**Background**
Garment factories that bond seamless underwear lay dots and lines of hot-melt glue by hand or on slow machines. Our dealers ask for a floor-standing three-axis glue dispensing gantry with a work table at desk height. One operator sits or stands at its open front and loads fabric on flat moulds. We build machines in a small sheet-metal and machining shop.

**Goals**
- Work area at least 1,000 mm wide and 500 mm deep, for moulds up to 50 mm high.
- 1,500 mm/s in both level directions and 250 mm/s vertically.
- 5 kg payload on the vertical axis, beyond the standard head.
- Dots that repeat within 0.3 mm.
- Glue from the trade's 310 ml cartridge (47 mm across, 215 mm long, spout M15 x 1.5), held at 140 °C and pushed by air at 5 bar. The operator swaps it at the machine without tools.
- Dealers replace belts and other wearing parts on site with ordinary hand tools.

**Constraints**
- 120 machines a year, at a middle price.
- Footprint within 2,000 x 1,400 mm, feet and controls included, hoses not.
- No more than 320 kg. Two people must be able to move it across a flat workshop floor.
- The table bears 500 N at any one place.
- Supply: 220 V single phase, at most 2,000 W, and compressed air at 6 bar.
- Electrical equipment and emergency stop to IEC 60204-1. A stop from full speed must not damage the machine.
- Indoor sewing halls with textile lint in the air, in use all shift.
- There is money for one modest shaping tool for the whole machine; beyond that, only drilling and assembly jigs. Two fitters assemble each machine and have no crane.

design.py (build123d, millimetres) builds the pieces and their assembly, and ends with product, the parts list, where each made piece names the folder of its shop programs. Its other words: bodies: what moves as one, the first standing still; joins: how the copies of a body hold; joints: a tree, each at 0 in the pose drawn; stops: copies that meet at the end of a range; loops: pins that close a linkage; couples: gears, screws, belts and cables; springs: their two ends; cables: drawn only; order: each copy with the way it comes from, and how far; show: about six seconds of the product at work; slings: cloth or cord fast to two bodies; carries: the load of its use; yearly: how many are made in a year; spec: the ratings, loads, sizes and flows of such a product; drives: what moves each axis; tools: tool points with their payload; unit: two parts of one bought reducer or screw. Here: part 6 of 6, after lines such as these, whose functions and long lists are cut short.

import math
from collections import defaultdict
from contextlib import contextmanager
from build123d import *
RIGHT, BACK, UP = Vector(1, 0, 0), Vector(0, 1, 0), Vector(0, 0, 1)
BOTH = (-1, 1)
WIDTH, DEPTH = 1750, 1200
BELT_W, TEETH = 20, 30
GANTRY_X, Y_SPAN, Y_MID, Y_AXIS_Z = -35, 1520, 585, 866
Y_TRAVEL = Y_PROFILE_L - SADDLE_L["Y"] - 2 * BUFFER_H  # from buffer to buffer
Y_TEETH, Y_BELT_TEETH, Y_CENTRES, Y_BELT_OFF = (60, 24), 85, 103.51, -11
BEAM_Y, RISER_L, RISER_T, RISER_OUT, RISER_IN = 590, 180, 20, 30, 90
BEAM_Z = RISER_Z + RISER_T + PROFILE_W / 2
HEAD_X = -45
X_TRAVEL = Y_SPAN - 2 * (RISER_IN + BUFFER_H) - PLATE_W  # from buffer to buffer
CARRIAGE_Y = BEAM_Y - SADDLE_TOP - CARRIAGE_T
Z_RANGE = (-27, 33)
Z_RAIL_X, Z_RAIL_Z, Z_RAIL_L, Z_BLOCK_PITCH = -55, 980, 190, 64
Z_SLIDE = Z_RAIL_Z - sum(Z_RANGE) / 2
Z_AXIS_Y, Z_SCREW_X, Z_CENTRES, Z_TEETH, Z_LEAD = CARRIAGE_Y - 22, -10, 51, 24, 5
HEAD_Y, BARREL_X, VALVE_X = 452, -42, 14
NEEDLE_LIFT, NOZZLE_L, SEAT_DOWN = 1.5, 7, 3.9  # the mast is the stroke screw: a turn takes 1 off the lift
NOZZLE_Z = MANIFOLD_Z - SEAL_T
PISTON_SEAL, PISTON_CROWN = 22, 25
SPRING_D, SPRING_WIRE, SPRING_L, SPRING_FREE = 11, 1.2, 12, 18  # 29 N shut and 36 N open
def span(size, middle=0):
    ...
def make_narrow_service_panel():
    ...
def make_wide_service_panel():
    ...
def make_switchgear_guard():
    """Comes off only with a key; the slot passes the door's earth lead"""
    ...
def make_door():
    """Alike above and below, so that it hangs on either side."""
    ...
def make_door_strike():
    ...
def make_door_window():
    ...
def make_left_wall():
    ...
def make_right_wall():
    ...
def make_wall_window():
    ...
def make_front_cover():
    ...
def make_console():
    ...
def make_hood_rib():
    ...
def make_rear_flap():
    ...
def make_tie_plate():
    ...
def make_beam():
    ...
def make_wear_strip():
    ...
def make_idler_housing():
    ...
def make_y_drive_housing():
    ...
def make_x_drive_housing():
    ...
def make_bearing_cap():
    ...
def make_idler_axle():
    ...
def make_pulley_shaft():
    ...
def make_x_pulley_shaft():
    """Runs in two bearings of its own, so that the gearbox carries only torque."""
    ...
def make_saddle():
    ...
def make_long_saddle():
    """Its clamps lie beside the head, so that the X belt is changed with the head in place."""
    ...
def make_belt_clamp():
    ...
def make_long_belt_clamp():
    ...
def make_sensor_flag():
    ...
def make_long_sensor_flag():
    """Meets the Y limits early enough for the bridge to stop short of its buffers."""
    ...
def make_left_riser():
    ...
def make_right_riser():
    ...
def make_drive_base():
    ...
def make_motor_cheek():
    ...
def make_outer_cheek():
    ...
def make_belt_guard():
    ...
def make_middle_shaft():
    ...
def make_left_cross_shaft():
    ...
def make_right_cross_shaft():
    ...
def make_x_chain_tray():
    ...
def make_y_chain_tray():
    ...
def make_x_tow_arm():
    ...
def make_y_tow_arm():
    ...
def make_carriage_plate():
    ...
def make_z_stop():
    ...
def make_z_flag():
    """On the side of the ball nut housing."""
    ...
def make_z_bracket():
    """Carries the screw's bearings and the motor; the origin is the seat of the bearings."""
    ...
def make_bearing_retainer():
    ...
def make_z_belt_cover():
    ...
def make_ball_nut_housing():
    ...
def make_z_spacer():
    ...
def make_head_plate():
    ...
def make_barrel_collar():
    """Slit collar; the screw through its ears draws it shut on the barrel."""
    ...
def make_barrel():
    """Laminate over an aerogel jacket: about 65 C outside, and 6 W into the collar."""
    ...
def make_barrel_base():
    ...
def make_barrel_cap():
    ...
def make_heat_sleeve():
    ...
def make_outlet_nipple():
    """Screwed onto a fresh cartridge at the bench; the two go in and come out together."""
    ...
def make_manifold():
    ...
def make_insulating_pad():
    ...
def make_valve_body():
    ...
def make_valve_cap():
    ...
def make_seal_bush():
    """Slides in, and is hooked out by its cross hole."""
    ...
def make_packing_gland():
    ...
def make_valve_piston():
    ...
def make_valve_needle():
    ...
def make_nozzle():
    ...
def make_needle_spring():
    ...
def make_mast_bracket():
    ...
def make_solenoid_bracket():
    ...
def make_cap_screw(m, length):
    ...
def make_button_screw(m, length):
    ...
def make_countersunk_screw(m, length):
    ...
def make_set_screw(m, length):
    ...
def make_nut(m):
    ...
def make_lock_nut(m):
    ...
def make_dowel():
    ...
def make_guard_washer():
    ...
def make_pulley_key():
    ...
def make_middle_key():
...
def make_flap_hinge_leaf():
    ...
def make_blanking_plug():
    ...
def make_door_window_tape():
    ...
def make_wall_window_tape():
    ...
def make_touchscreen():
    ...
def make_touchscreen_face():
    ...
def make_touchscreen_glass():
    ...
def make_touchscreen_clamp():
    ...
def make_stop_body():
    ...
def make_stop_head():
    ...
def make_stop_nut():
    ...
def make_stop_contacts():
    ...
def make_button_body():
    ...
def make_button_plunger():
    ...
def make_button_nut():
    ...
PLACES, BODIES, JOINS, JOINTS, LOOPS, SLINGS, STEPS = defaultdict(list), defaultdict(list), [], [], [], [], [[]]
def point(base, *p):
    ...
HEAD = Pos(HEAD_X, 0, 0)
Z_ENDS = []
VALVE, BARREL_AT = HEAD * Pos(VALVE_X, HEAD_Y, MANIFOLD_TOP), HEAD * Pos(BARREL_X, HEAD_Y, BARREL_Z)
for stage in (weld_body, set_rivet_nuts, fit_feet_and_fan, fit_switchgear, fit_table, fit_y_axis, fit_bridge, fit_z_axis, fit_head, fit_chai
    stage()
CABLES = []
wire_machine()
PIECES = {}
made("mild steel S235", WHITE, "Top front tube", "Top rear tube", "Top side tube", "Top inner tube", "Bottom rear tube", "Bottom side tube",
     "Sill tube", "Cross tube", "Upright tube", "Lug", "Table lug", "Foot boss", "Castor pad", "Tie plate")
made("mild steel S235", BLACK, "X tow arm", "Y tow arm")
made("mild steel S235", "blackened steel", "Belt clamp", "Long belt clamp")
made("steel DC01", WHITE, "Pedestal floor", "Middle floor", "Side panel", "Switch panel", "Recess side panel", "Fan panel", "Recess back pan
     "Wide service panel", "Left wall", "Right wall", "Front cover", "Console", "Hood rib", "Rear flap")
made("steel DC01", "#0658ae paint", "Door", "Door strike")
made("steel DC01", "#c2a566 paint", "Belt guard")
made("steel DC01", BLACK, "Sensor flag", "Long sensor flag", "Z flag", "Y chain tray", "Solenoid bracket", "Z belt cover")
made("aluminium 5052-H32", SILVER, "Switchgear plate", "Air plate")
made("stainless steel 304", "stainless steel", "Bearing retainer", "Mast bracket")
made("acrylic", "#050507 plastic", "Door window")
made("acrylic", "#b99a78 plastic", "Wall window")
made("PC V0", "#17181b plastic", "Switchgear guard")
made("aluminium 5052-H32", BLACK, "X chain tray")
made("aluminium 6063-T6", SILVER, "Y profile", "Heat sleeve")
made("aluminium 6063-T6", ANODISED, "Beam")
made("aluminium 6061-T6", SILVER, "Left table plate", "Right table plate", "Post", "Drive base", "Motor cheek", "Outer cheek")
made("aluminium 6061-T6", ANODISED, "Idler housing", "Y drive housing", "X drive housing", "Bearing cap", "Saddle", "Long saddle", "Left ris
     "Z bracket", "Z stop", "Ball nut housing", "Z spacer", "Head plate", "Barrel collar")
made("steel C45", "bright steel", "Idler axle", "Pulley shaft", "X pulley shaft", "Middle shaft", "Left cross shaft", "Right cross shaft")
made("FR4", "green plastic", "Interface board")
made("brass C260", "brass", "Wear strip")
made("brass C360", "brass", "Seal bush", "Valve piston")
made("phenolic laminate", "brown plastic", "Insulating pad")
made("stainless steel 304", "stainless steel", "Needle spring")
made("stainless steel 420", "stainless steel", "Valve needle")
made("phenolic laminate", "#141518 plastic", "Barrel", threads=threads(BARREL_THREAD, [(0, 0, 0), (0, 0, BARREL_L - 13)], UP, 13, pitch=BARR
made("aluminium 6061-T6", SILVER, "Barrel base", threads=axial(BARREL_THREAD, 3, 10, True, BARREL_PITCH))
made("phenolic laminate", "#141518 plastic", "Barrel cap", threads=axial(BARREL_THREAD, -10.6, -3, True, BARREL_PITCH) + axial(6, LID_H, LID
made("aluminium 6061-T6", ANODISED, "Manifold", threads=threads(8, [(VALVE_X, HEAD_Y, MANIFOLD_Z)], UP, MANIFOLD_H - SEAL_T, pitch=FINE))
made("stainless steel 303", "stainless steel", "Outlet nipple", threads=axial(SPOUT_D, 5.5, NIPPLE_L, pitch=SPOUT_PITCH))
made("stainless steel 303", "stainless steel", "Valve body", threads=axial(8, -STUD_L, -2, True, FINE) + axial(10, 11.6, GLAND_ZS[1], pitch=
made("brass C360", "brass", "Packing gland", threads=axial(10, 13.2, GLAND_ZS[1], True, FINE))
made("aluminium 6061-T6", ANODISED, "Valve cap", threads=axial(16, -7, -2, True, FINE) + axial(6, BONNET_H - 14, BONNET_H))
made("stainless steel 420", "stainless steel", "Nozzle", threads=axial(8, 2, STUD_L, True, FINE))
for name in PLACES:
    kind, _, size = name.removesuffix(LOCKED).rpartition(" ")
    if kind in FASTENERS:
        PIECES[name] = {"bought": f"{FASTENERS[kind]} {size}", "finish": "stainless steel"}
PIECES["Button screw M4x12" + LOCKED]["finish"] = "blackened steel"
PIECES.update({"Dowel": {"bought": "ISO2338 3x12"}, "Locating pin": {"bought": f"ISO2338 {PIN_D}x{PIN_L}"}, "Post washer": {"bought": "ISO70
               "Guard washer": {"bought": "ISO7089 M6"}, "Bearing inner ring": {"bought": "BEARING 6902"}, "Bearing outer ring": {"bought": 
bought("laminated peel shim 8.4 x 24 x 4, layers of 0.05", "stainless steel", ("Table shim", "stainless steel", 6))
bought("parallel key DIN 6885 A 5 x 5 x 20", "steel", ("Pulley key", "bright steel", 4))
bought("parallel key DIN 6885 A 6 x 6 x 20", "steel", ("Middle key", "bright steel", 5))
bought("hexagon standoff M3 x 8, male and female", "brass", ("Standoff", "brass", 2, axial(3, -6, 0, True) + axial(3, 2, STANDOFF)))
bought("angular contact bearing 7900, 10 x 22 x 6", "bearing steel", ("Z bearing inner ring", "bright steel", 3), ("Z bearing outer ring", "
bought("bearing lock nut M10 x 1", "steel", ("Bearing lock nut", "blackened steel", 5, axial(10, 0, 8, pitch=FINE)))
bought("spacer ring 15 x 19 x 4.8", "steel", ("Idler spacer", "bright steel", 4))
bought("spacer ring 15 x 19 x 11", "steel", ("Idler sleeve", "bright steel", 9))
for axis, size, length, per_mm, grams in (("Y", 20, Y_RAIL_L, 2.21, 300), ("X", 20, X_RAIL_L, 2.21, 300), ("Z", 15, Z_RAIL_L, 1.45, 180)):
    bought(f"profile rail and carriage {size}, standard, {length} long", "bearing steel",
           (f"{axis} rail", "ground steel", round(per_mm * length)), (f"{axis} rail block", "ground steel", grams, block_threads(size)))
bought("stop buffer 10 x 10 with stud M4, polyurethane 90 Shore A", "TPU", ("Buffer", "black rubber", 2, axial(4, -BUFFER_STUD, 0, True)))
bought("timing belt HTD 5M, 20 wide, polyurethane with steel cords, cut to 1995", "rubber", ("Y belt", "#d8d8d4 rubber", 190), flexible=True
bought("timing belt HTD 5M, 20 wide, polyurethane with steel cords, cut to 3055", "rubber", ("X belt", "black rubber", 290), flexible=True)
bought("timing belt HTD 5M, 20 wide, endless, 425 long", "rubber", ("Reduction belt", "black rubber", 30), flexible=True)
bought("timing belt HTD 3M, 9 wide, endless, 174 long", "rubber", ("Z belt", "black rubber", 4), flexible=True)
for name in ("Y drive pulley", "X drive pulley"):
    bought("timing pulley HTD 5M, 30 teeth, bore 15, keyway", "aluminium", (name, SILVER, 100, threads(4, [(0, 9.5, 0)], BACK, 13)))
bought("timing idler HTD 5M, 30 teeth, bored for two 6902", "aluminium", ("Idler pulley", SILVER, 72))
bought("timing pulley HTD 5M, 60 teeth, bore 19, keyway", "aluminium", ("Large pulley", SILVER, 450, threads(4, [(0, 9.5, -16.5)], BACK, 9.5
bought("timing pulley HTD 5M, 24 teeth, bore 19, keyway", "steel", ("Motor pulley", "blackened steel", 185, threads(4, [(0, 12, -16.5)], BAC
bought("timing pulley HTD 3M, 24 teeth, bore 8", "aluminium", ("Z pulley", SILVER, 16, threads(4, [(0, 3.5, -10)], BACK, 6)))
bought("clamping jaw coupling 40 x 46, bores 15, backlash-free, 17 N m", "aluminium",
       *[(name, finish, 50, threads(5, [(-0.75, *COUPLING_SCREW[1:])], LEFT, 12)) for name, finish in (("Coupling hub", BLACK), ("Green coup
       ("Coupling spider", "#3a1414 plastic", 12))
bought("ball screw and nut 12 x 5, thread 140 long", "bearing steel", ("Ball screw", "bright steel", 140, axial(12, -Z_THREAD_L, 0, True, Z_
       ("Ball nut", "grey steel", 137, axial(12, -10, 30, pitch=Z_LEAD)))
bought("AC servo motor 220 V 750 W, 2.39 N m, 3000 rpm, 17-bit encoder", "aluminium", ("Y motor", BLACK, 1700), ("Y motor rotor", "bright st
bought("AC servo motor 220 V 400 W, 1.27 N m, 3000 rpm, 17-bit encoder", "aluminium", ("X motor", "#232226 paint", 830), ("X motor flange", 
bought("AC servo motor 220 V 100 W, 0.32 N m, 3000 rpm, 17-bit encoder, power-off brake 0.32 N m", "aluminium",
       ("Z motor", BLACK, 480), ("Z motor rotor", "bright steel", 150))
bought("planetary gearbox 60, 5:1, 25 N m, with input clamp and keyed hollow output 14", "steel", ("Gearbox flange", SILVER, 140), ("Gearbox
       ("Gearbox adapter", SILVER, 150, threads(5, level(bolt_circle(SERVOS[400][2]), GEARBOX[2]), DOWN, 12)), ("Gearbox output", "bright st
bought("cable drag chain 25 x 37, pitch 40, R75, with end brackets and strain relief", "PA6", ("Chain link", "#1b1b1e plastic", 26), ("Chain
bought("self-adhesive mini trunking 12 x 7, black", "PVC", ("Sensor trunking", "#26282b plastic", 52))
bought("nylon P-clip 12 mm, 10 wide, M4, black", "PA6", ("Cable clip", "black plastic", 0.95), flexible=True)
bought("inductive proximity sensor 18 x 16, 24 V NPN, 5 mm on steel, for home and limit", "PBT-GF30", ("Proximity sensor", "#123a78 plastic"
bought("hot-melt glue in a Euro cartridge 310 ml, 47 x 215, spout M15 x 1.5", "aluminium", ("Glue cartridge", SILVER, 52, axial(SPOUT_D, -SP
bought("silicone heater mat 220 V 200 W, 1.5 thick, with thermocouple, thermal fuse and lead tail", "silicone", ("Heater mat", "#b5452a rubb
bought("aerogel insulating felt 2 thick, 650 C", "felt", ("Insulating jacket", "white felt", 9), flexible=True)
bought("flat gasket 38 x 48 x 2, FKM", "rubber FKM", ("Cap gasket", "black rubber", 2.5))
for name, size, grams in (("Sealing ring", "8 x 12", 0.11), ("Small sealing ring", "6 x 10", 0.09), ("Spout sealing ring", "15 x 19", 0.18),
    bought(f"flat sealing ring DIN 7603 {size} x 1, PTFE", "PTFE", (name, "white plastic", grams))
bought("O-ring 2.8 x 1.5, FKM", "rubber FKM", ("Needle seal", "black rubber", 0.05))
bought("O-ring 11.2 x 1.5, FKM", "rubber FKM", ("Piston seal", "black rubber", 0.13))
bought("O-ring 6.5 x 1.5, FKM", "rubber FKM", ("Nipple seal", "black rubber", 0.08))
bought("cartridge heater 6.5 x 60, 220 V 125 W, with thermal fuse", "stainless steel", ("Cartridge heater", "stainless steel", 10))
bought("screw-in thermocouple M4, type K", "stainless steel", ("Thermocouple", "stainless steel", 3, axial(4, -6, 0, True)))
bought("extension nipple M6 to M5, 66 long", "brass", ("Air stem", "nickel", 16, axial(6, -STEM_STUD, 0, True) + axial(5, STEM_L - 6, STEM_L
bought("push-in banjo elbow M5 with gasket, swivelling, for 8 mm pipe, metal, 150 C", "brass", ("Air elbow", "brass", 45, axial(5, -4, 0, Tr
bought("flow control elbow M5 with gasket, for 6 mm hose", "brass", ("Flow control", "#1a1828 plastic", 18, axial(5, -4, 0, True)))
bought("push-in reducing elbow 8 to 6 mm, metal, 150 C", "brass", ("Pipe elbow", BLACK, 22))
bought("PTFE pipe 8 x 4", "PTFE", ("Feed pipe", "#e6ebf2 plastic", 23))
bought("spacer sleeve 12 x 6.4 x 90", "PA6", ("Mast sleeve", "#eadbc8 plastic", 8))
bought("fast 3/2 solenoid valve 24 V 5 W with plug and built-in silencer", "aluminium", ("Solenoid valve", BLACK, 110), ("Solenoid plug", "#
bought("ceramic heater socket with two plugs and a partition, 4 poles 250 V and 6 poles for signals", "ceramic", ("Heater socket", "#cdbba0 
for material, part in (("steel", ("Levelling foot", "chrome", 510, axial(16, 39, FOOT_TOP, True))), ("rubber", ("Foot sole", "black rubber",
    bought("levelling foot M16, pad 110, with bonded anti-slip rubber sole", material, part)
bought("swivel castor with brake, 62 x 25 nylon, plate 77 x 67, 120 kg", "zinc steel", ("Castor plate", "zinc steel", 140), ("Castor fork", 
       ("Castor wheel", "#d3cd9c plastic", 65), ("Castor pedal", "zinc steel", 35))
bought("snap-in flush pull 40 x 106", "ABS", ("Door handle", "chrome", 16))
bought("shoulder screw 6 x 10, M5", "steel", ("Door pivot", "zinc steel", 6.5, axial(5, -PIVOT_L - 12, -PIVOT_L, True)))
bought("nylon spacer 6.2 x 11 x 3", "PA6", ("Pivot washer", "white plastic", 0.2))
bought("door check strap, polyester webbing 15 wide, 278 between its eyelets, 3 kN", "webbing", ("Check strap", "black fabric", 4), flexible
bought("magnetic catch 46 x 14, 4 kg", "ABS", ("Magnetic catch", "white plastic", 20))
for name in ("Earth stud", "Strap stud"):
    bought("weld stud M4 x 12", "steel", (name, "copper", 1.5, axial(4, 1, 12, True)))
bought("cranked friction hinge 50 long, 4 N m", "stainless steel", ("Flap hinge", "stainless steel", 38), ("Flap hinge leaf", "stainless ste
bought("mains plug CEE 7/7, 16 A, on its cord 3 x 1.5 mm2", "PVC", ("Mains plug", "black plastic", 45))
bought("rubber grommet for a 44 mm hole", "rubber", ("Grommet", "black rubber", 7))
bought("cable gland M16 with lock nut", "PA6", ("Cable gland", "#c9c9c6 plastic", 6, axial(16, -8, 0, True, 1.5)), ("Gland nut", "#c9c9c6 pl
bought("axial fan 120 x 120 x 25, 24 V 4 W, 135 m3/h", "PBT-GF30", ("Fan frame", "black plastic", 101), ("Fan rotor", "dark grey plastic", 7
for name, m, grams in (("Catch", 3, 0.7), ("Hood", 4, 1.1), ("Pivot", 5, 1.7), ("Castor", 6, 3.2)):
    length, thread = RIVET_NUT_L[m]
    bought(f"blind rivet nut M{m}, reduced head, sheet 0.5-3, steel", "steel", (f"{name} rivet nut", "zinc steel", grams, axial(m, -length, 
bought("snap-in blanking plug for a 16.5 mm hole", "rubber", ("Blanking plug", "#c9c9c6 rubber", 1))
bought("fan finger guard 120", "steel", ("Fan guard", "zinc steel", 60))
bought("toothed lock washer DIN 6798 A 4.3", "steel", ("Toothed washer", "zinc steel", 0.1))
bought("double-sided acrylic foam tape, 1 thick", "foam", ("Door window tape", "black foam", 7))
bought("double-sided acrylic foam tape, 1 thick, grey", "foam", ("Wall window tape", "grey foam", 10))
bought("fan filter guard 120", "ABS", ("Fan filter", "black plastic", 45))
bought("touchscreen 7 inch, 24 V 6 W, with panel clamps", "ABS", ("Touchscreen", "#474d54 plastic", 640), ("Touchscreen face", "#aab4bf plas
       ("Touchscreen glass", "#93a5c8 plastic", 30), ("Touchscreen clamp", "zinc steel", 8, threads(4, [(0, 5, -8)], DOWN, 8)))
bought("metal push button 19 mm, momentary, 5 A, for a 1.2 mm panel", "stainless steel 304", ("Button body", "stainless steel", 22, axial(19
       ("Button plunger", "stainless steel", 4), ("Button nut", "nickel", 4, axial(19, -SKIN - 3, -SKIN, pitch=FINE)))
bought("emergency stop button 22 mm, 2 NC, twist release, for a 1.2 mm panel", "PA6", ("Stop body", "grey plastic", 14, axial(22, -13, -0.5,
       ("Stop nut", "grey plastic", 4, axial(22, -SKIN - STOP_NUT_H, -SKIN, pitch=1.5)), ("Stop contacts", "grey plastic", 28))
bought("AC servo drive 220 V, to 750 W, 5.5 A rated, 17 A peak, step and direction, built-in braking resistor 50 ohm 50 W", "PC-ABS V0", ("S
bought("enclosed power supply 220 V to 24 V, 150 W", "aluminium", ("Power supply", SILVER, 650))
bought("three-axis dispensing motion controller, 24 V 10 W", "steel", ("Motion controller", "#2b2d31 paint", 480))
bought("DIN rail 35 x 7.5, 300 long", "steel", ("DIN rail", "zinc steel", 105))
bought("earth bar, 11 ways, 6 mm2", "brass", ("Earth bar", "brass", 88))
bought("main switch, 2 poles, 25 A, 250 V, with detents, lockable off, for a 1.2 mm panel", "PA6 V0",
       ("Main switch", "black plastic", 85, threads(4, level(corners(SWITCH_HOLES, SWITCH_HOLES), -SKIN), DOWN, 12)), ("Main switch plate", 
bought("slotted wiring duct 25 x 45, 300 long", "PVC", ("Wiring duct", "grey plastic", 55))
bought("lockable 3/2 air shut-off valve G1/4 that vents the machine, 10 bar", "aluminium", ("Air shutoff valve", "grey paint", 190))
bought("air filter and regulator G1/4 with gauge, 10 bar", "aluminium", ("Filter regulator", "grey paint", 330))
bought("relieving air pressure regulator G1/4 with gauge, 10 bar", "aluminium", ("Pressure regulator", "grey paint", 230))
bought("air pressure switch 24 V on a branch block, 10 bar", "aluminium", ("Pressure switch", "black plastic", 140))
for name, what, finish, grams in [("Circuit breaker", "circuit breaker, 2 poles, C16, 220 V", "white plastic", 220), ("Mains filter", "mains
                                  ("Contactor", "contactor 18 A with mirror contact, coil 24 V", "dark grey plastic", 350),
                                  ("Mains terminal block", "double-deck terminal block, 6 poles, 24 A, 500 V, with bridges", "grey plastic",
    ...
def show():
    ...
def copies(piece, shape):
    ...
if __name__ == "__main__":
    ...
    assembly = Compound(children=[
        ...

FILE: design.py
        *copies("Saddle", make_saddle()),  # Saddle
        *copies("Dowel", make_dowel()),  # Dowel
        *copies("Idler housing", make_idler_housing()),  # Idler housing
        *copies("Idler pulley", make_idler_pulley()),  # Idler pulley
        *copies("Idler sleeve", make_idler_sleeve()),  # Idler sleeve
        *copies("Bearing inner ring", make_bearing_inner_ring()),  # Bearing inner ring
        *copies("Bearing outer ring", make_bearing_outer_ring()),  # Bearing outer ring
        *copies("Idler spacer", make_idler_spacer()),  # Idler spacer
        *copies("Idler axle", make_idler_axle()),  # Idler axle
        *copies("Buffer", make_buffer()),  # Buffer
        *copies("Y drive housing", make_y_drive_housing()),  # Y drive housing
        *copies("Y drive pulley", make_y_drive_pulley()),  # Y drive pulley
        *copies("Pulley shaft", make_pulley_shaft()),  # Pulley shaft
        *copies("Pulley key", make_pulley_key()),  # Pulley key
        *copies("Bearing cap", make_bearing_cap()),  # Bearing cap
        *copies("Y belt", make_y_belt()),  # Y belt
        *copies("Belt clamp", make_belt_clamp()),  # Belt clamp
        *copies("Green coupling hub", make_green_coupling_hub()),  # Green coupling hub
        *copies("Coupling hub", make_coupling_hub()),  # Coupling hub
        *copies("Coupling spider", make_coupling_spider()),  # Coupling spider
        PLACES["Left cross shaft"][0] * make_left_cross_shaft(),  # Left cross shaft-1
        PLACES["Drive base"][0] * make_drive_base(),  # Drive base-1
        PLACES["Motor cheek"][0] * make_motor_cheek(),  # Motor cheek-1
        PLACES["Y motor"][0] * make_y_motor(),  # Y motor-1
        PLACES["Y motor rotor"][0] * make_y_motor_rotor(),  # Y motor rotor-1
        PLACES["Motor pulley"][0] * make_motor_pulley(),  # Motor pulley-1
        PLACES["Middle shaft"][0] * make_middle_shaft(),  # Middle shaft-1
        PLACES["Middle key"][0] * make_middle_key(),  # Middle key-1
        PLACES["Large pulley"][0] * make_large_pulley(),  # Large pulley-1
        PLACES["Reduction belt"][0] * make_reduction_belt(),  # Reduction belt-1
        PLACES["Outer cheek"][0] * make_outer_cheek(),  # Outer cheek-1
        PLACES["Belt guard"][0] * make_belt_guard(),  # Belt guard-1
        PLACES["Right cross shaft"][0] * make_right_cross_shaft(),  # Right cross shaft-1
        *copies("Proximity sensor", make_proximity_sensor()),  # Proximity sensor
        PLACES["Beam"][0] * make_beam(),  # Beam-1
        PLACES["X rail"][0] * make_x_rail(),  # X rail-1
        *copies("X rail block", make_x_rail_block()),  # X rail block
        PLACES["Long saddle"][0] * make_long_saddle(),  # Long saddle-1
        PLACES["X drive housing"][0] * make_x_drive_housing(),  # X drive housing-1
        PLACES["X drive pulley"][0] * make_x_drive_pulley(),  # X drive pulley-1
        PLACES["X pulley shaft"][0] * make_x_pulley_shaft(),  # X pulley shaft-1
        PLACES["Gearbox flange"][0] * make_gearbox_flange(),  # Gearbox flange-1
        PLACES["Gearbox ring"][0] * make_gearbox_ring(),  # Gearbox ring-1
        PLACES["Gearbox adapter"][0] * make_gearbox_adapter(),  # Gearbox adapter-1
        PLACES["Gearbox output"][0] * make_gearbox_output(),  # Gearbox output-1
        PLACES["Gearbox input"][0] * make_gearbox_input(),  # Gearbox input-1
        PLACES["X motor"][0] * make_x_motor(),  # X motor-1
        PLACES["X motor flange"][0] * make_x_motor_flange(),  # X motor flange-1
        PLACES["X motor rotor"][0] * make_x_motor_rotor(),  # X motor rotor-1
        PLACES["X belt"][0] * make_x_belt(),  # X belt-1
        *copies("Long belt clamp", make_long_belt_clamp()),  # Long belt clamp
        *copies("Wear strip", make_wear_strip()),  # Wear strip
        PLACES["Left riser"][0] * make_left_riser(),  # Left riser-1
        PLACES["Right riser"][0] * make_right_riser(),  # Right riser-1
        PLACES["Long sensor flag"][0] * make_long_sensor_flag(),  # Long sensor flag-1
        PLACES["Sensor flag"][0] * make_sensor_flag(),  # Sensor flag-1
        PLACES["Sensor trunking"][0] * make_sensor_trunking(),  # Sensor trunking-1
        PLACES["X chain tray"][0] * make_x_chain_tray(),  # X chain tray-1
        PLACES["Carriage plate"][0] * make_carriage_plate(),  # Carriage plate-1
        PLACES["Z rail"][0] * make_z_rail(),  # Z rail-1
        *copies("Z rail block", make_z_rail_block()),  # Z rail block
        *copies("Z stop", make_z_stop()),  # Z stop
        PLACES["Z bracket"][0] * make_z_bracket(),  # Z bracket-1
        *copies("Z bearing inner ring", make_z_bearing_inner_ring()),  # Z bearing inner ring
        *copies("Z bearing outer ring", make_z_bearing_outer_ring()),  # Z bearing outer ring
        PLACES["Bearing retainer"][0] * make_bearing_retainer(),  # Bearing retainer-1
        PLACES["Ball screw"][0] * make_ball_screw(),  # Ball screw-1
        PLACES["Ball nut"][0] * make_ball_nut(),  # Ball nut-1
        PLACES["Ball nut housing"][0] * make_ball_nut_housing(),  # Ball nut housing-1
        PLACES["Z flag"][0] * make_z_flag(),  # Z flag-1
        PLACES["Bearing lock nut"][0] * make_bearing_lock_nut(),  # Bearing lock nut-1
        PLACES["Z motor"][0] * make_z_motor(),  # Z motor-1
        PLACES["Z motor rotor"][0] * make_z_motor_rotor(),  # Z motor rotor-1
        *copies("Z pulley", make_z_pulley()),  # Z pulley
        PLACES["Z belt"][0] * make_z_belt(),  # Z belt-1
        PLACES["Z belt cover"][0] * make_z_belt_cover(),  # Z belt cover-1
        PLACES["Z spacer"][0] * make_z_spacer(),  # Z spacer-1
        PLACES["Head plate"][0] * make_head_plate(),  # Head plate-1
        PLACES["Barrel collar"][0] * make_barrel_collar(),  # Barrel collar-1
        PLACES["Insulating pad"][0] * make_insulating_pad(),  # Insulating pad-1
        PLACES["Manifold"][0] * make_manifold(),  # Manifold-1
        *copies("Small sealing ring", make_small_sealing_ring()),  # Small sealing ring
        PLACES["Cartridge heater"][0] * make_cartridge_heater(),  # Cartridge heater-1
        PLACES["Thermocouple"][0] * make_thermocouple(),  # Thermocouple-1
        PLACES["Air elbow"][0] * make_air_elbow(),  # Air elbow-1
        *copies("Sealing ring", make_sealing_ring()),  # Sealing ring
        PLACES["Nozzle"][0] * make_nozzle(),  # Nozzle-1
        PLACES["Air sealing ring"][0] * make_air_sealing_ring(),  # Air sealing ring-1
        PLACES["Valve body"][0] * make_valve_body(),  # Valve body-1
        *copies("Needle seal", make_needle_seal()),  # Needle seal
        PLACES["Seal bush"][0] * make_seal_bush(),  # Seal bush-1
        PLACES["Packing gland"][0] * make_packing_gland(),  # Packing gland-1
        PLACES["Valve needle"][0] * make_valve_needle(),  # Valve needle-1
        PLACES["Valve piston"][0] * make_valve_piston(),  # Valve piston-1
        PLACES["Piston seal"][0] * make_piston_seal(),  # Piston seal-1
        PLACES["Needle spring"][0] * make_needle_spring(),  # Needle spring-1
        PLACES["Valve cap"][0] * make_valve_cap(),  # Valve cap-1
        PLACES["Solenoid bracket"][0] * make_solenoid_bracket(),  # Solenoid bracket-1
        PLACES["Solenoid valve"][0] * make_solenoid_valve(),  # Solenoid valve-1
        PLACES["Solenoid plug"][0] * make_solenoid_plug(),  # Solenoid plug-1
        PLACES["Heater socket"][0] * make_heater_socket(),  # Heater socket-1
        PLACES["Mast bracket"][0] * make_mast_bracket(),  # Mast bracket-1
        PLACES["Barrel base"][0] * make_barrel_base(),  # Barrel base-1
        PLACES["Heat sleeve"][0] * make_heat_sleeve(),  # Heat sleeve-1
        PLACES["Heater mat"][0] * make_heater_mat(),  # Heater mat-1
        PLACES["Insulating jacket"][0] * make_insulating_jacket(),  # Insulating jacket-1
        PLACES["Barrel"][0] * make_barrel(),  # Barrel-1
        PLACES["Glue cartridge"][0] * make_glue_cartridge(),  # Glue cartridge-1
        PLACES["Spout sealing ring"][0] * make_spout_sealing_ring(),  # Spout sealing ring-1
        PLACES["Outlet nipple"][0] * make_outlet_nipple(),  # Outlet nipple-1
        PLACES["Nipple seal"][0] * make_nipple_seal(),  # Nipple seal-1
        PLACES["Barrel cap"][0] * make_barrel_cap(),  # Barrel cap-1
        PLACES["Cap gasket"][0] * make_cap_gasket(),  # Cap gasket-1
        PLACES["Air stem"][0] * make_air_stem(),  # Air stem-1
        PLACES["Flow control"][0] * make_flow_control(),  # Flow control-1
        PLACES["Mast"][0] * make_mast(),  # Mast-1
        PLACES["Mast sleeve"][0] * make_mast_sleeve(),  # Mast sleeve-1
        PLACES["Feed pipe"][0] * make_feed_pipe(),  # Feed pipe-1
        PLACES["Pipe elbow"][0] * make_pipe_elbow(),  # Pipe elbow-1
        PLACES["Y chain tray"][0] * make_y_chain_tray(),  # Y chain tray-1
        PLACES["Y tow arm"][0] * make_y_tow_arm(),  # Y tow arm-1
        PLACES["X tow arm"][0] * make_x_tow_arm(),  # X tow arm-1
        *copies("Chain fixed end", make_chain_fixed_end()),  # Chain fixed end
        *copies("Chain link", make_chain_link()),  # Chain link
        *copies("Chain moving end", make_chain_moving_end()),  # Chain moving end
        PLACES["Left wall"][0] * make_left_wall(),  # Left wall-1
        PLACES["Front cover"][0] * make_front_cover(),  # Front cover-1
        *copies("Hood rib", make_hood_rib()),  # Hood rib
        *copies("Wall window tape", make_wall_window_tape()),  # Wall window tape
        *copies("Wall window", make_wall_window()),  # Wall window
        PLACES["Right wall"][0] * make_right_wall(),  # Right wall-1
        PLACES["Console"][0] * make_console(),  # Console-1
        *copies("Button body", make_button_body()),  # Button body
        *copies("Button plunger", make_button_plunger()),  # Button plunger
        *copies("Button nut", make_button_nut()),  # Button nut
        PLACES["Stop body"][0] * make_stop_body(),  # Stop body-1
        PLACES["Stop head"][0] * make_stop_head(),  # Stop head-1
        PLACES["Stop nut"][0] * make_stop_nut(),  # Stop nut-1
        PLACES["Stop contacts"][0] * make_stop_contacts(),  # Stop contacts-1
        PLACES["Touchscreen"][0] * make_touchscreen(),  # Touchscreen-1
        PLACES["Touchscreen face"][0] * make_touchscreen_face(),  # Touchscreen face-1
        PLACES["Touchscreen glass"][0] * make_touchscreen_glass(),  # Touchscreen glass-1
        *copies("Touchscreen clamp", make_touchscreen_clamp()),  # Touchscreen clamp
        *copies("Flap hinge", make_flap_hinge()),  # Flap hinge
        *copies("Flap hinge leaf", make_flap_hinge_leaf()),  # Flap hinge leaf
        PLACES["Rear flap"][0] * make_rear_flap(),  # Rear flap-1
        *copies("Tie plate", make_tie_plate()),  # Tie plate
        PLACES["Switchgear guard"][0] * make_switchgear_guard(),  # Switchgear guard-1
        *copies("Guard washer", make_guard_washer()),  # Guard washer
        *copies("Magnetic catch", make_magnetic_catch()),  # Magnetic catch
        *copies("Pivot washer", make_pivot_washer()),  # Pivot washer
        *copies("Door", make_door()),  # Door
        *copies("Door strike", make_door_strike()),  # Door strike
        *copies("Strap stud", make_strap_stud()),  # Strap stud
        *copies("Door window tape", make_door_window_tape()),  # Door window tape
        *copies("Door window", make_door_window()),  # Door window
        *copies("Check strap", make_check_strap()),  # Check strap
        *copies("Door pivot", make_door_pivot()),  # Door pivot
        *copies("Door handle", make_door_handle()),  # Door handle
        *copies("Narrow service panel", make_narrow_service_panel()),  # Narrow service panel
        PLACES["Wide service panel"][0] * make_wide_service_panel(),  # Wide service panel-1
        PLACES["Blanking plug"][0] * make_blanking_plug(),  # Blanking plug-1
        *copies("Button screw M3x12", make_button_screw(3, 12)),  # Button screw M3x12
        *copies("Button screw M3x6, thread lock", make_button_screw(3, 6)),  # Button screw M3x6, thread lock
        *copies("Button screw M4x10, thread lock", make_button_screw(4, 10)),  # Button screw M4x10, thread lock
        *copies("Button screw M4x12", make_button_screw(4, 12)),  # Button screw M4x12
        *copies("Button screw M4x12, thread lock", make_button_screw(4, 12)),  # Button screw M4x12, thread lock
        *copies("Button screw M4x6", make_button_screw(4, 6)),  # Button screw M4x6
        *copies("Button screw M4x8", make_button_screw(4, 8)),  # Button screw M4x8
        *copies("Button screw M4x8, thread lock", make_button_screw(4, 8)),  # Button screw M4x8, thread lock
        *copies("Button screw M6x10", make_button_screw(6, 10)),  # Button screw M6x10
        *copies("Button screw M6x12", make_button_screw(6, 12)),  # Button screw M6x12
        *copies("Button screw M6x16", make_button_screw(6, 16)),  # Button screw M6x16
        *copies("Cap screw M3x20, thread lock", make_cap_screw(3, 20)),  # Cap screw M3x20, thread lock
        *copies("Cap screw M3x6", make_cap_screw(3, 6)),  # Cap screw M3x6
        *copies("Cap screw M3x8, thread lock", make_cap_screw(3, 8)),  # Cap screw M3x8, thread lock
        *copies("Cap screw M4x10, thread lock", make_cap_screw(4, 10)),  # Cap screw M4x10, thread lock
        *copies("Cap screw M4x16", make_cap_screw(4, 16)),  # Cap screw M4x16
        *copies("Cap screw M4x16, thread lock", make_cap_screw(4, 16)),  # Cap screw M4x16, thread lock
        *copies("Cap screw M4x20", make_cap_screw(4, 20)),  # Cap screw M4x20
        *copies("Cap screw M4x20, thread lock", make_cap_screw(4, 20)),  # Cap screw M4x20, thread lock
        *copies("Cap screw M4x30, thread lock", make_cap_screw(4, 30)),  # Cap screw M4x30, thread lock
        *copies("Cap screw M4x40", make_cap_screw(4, 40)),  # Cap screw M4x40
        *copies("Cap screw M5x12, thread lock", make_cap_screw(5, 12)),  # Cap screw M5x12, thread lock
        *copies("Cap screw M5x16, thread lock", make_cap_screw(5, 16)),  # Cap screw M5x16, thread lock
        *copies("Cap screw M5x20, thread lock", make_cap_screw(5, 20)),  # Cap screw M5x20, thread lock
        *copies("Cap screw M5x35, thread lock", make_cap_screw(5, 35)),  # Cap screw M5x35, thread lock
        *copies("Cap screw M5x75, thread lock", make_cap_screw(5, 75)),  # Cap screw M5x75, thread lock
        *copies("Cap screw M6x20, thread lock", make_cap_screw(6, 20)),  # Cap screw M6x20, thread lock
        *copies("Cap screw M6x25, thread lock", make_cap_screw(6, 25)),  # Cap screw M6x25, thread lock
        *copies("Cap screw M6x30, thread lock", make_cap_screw(6, 30)),  # Cap screw M6x30, thread lock
        *copies("Countersunk screw M6x25", make_countersunk_screw(6, 25)),  # Countersunk screw M6x25
        *copies("Lock nut M4", make_lock_nut(4)),  # Lock nut M4
        PLACES["Lock nut M6"][0] * make_lock_nut(6),  # Lock nut M6-1
        *copies("Nut M16", make_nut(16)),  # Nut M16
        *copies("Nut M4", make_nut(4)),  # Nut M4
        *copies("Nut M6", make_nut(6)),  # Nut M6
        *copies("Set screw M4x10, thread lock", make_set_screw(4, 10)),  # Set screw M4x10, thread lock
        *copies("Set screw M4x5, thread lock", make_set_screw(4, 5)),  # Set screw M4x5, thread lock
        PLACES["Button screw M6x8, thread lock"][0] * make_button_screw(6, 8),  # Button screw M6x8, thread lock-1
    ])

X_RANGE = [round(GANTRY_X - HEAD_X + s * X_TRAVEL / 2) for s in BOTH]
SLIDE_STOPS = [("y", span(Y_TRAVEL), "Saddle-1", ("Buffer-1", "Buffer-3")), ("x", X_RANGE, "Carriage plate-1", ("Buffer-9", "Buffer-10")), ("z", Z_RANGE, "Z spacer-1", Z_ENDS)]
DEGREES_PER_MM = 360 / (TEETH * 5)

product = {
    "name": "Three-axis glue dispensing gantry robot",
    "yearly": 120,

    "pieces": PIECES,
    "bodies": BODIES,
    "joins": JOINS,
    "joints": [
        {"name": "y", "type": "slide", "on": "frame", "moves": "bridge", "at": [GANTRY_X, Y_MID, Y_AXIS_Z], "axis": BACK, "range": span(Y_TRAVEL)},
        {"name": "x", "type": "slide", "on": "bridge", "moves": "carriage", "at": [HEAD_X, BEAM_Y, BEAM_Z], "axis": RIGHT, "range": X_RANGE},
        {"name": "z", "type": "slide", "on": "carriage", "moves": "head", "at": [HEAD_X + Z_RAIL_X, CARRIAGE_Y - 10, Z_SLIDE], "axis": UP, "range": Z_RANGE},
        {"name": "needle", "type": "slide", "on": "head", "moves": "needle", "at": point(VALVE), "axis": UP, "range": [0, NEEDLE_LIFT]},
        *JOINTS],
    "stops": [*[{"joint": joint, "at": end, "between": [copy, stop]} for joint, ends, copy, stops in SLIDE_STOPS for end, stop in zip(ends, stops)],
              {"joint": "needle", "at": 0, "between": ["Valve needle-1", "Nozzle-1"]},
              {"joint": "needle", "at": NEEDLE_LIFT, "between": ["Valve piston-1", "Mast-1"]},
              {"joint": "left door", "at": 0, "between": ["Door strike-1", "Magnetic catch-1"]},
              {"joint": "right door", "at": 0, "between": ["Door strike-2", "Magnetic catch-2"]}],
    "loops": LOOPS,
    "slings": SLINGS,
    "couples": [
        {"follows": "y shaft", "drive": "y", "ratio": DEGREES_PER_MM, "between": ["Y drive pulley-1", "Saddle-1"], "belt": "Y belt-1"},
        {"follows": "left idler", "drive": "y shaft", "between": ["Idler pulley-1", "Y drive pulley-1"], "belt": "Y belt-1"},
        {"follows": "right idler", "drive": "y shaft", "between": ["Idler pulley-2", "Y drive pulley-2"], "belt": "Y belt-2"},
        {"follows": "y rotor", "drive": "y shaft", "ratio": Y_TEETH[0] / Y_TEETH[1], "between": ["Motor pulley-1", "Large pulley-1"], "belt": "Reduction belt-1"},
        {"follows": "x pulley", "drive": "x", "ratio": DEGREES_PER_MM, "between": ["X drive pulley-1", "Long saddle-1"], "belt": "X belt-1"},
        {"follows": "x idler", "drive": "x pulley", "between": ["Idler pulley-3", "X drive pulley-1"], "belt": "X belt-1"},
        {"follows": "x rotor", "drive": "x pulley", "ratio": 5, "between": ["Gearbox input-1", "Gearbox output-1"], "unit": True},
        {"follows": "z screw", "drive": "z", "ratio": -360 / Z_LEAD, "between": ["Ball screw-1", "Ball nut-1"], "unit": True},
        {"follows": "z rotor", "drive": "z screw", "between": ["Z pulley-2", "Z pulley-1"], "belt": "Z belt-1"}],
    "springs": [{"copy": "Needle spring-1", "from": ["needle", point(VALVE, 0, 0, PISTON_CROWN)], "to": ["head", point(VALVE, 0, 0, PISTON_CROWN + SPRING_L)]}],
    # Y: 2.39 N m x 2.5 and X: 1.27 N m x 5, both on a pulley radius of 23.9; Z: 0.32 N m on a lead of 5; each less its losses.
    # Needle: 5 and 6 bar on 147 mm2.
    "drives": [{"joint": "y", "by": ["Y motor-1", "Y motor rotor-1"], "rated": 235, "peak": 700, "speed": 1500},
               {"joint": "x", "by": ["X motor-1", "X motor rotor-1"], "rated": 250, "peak": 750, "speed": 1500},
               {"joint": "z", "by": ["Z motor-1", "Z motor rotor-1"], "rated": 340, "peak": 1000, "speed": 250, "brake": True},
               {"joint": "needle", "by": ["Valve body-1", "Valve piston-1"], "rated": 70, "peak": 85, "speed": 200}],
    "tools": [{"on": "Nozzle-1", "at": point(HEAD, VALVE_X, HEAD_Y, NOZZLE_Z - NOZZLE_L), "payload_kg": 5}],
    # 220 V, 9 A: cord (3 x 1.5 mm2), mains terminal block, lockable main switch, C16 breaker, mains filter. From there
    #   through two 18 A contactors in series to the three servo drives (17 A peak and a braking resistor each; every motor cable has an earth core):
    #     drive 1: X motor (2.8 A, 8.4 peak) and its encoder, two cables through the Y chain
    #     drive 2: Y motor (4.8 A, 14.4 peak) and its encoder, two cables clipped along the back of the table
    #     drive 3: Z motor (1.1 A, 3.3 peak) and its encoder, two cables through both chains
    #   through a 2 A fuse and a solid-state relay each to the heater mat (0.9 A) and the cartridge heater (0.6 A), each behind its thermal fuse,
    #     in a cable that carries nothing else but the head's earth
    #   through a 4 A fuse to the 24 V supply.
    # Earth: the cord's core goes to the earth bar, and from there a lead each to filter, supply, drives, frame, console, table, bridge and head (manifold and heat sleeve).
    # 24 V, 6.3 A, on a terminal block of its own: motion controller, touchscreen, safety relay, interface board (3 A fuse), and the temperature controllers, which are set from the screen.
    #   The board feeds the fan and the seven sensors (Y: three leads over the table; X: one cable through the Y chain; Z: one lead through both chains),
    #   and switches the solenoid (0.2 A, a pair of the head's signal cable) and the Z brake (0.3 A, two cores of the Z motor cable) for the controller.
    # Stop, category 1: the two NC contacts feed the safety relay. At once it tells the controller, has the drives brake at peak force (0.07 s), and drops the board's
    #   switched 24 V, so that the needle shuts and the Z brake closes; 0.3 s later it drops both contactors. The reset button arms it again only if both
    #   mirror contacts have closed. The start button and the air pressure switch go to the controller.
    "cables": CABLES,
    "order": STEPS[0],
    "show": show(),
    "carries": [{"on": ["Left table plate-1", "Right table plate-1"], "newtons": 500}],
    "spec": {"grams": 260000,
             "size": [WIDTH, None, None], "volts": 220, "watts": 2000, "hot": {"Heater mat-1": 140, "Cartridge heater-1": 140},
             "flows": [{"of": "glue", "bar": 5, "in": point(BARREL_AT, 0, 0, 20), "out": point(HEAD, VALVE_X, HEAD_Y, NOZZLE_Z - NOZZLE_L + 1),
                        "open": {"needle": NEEDLE_LIFT}, "shut": {"needle": 0}, "bore": 0.5}]},  # the ring gap round the needle; the orifice is 1
}
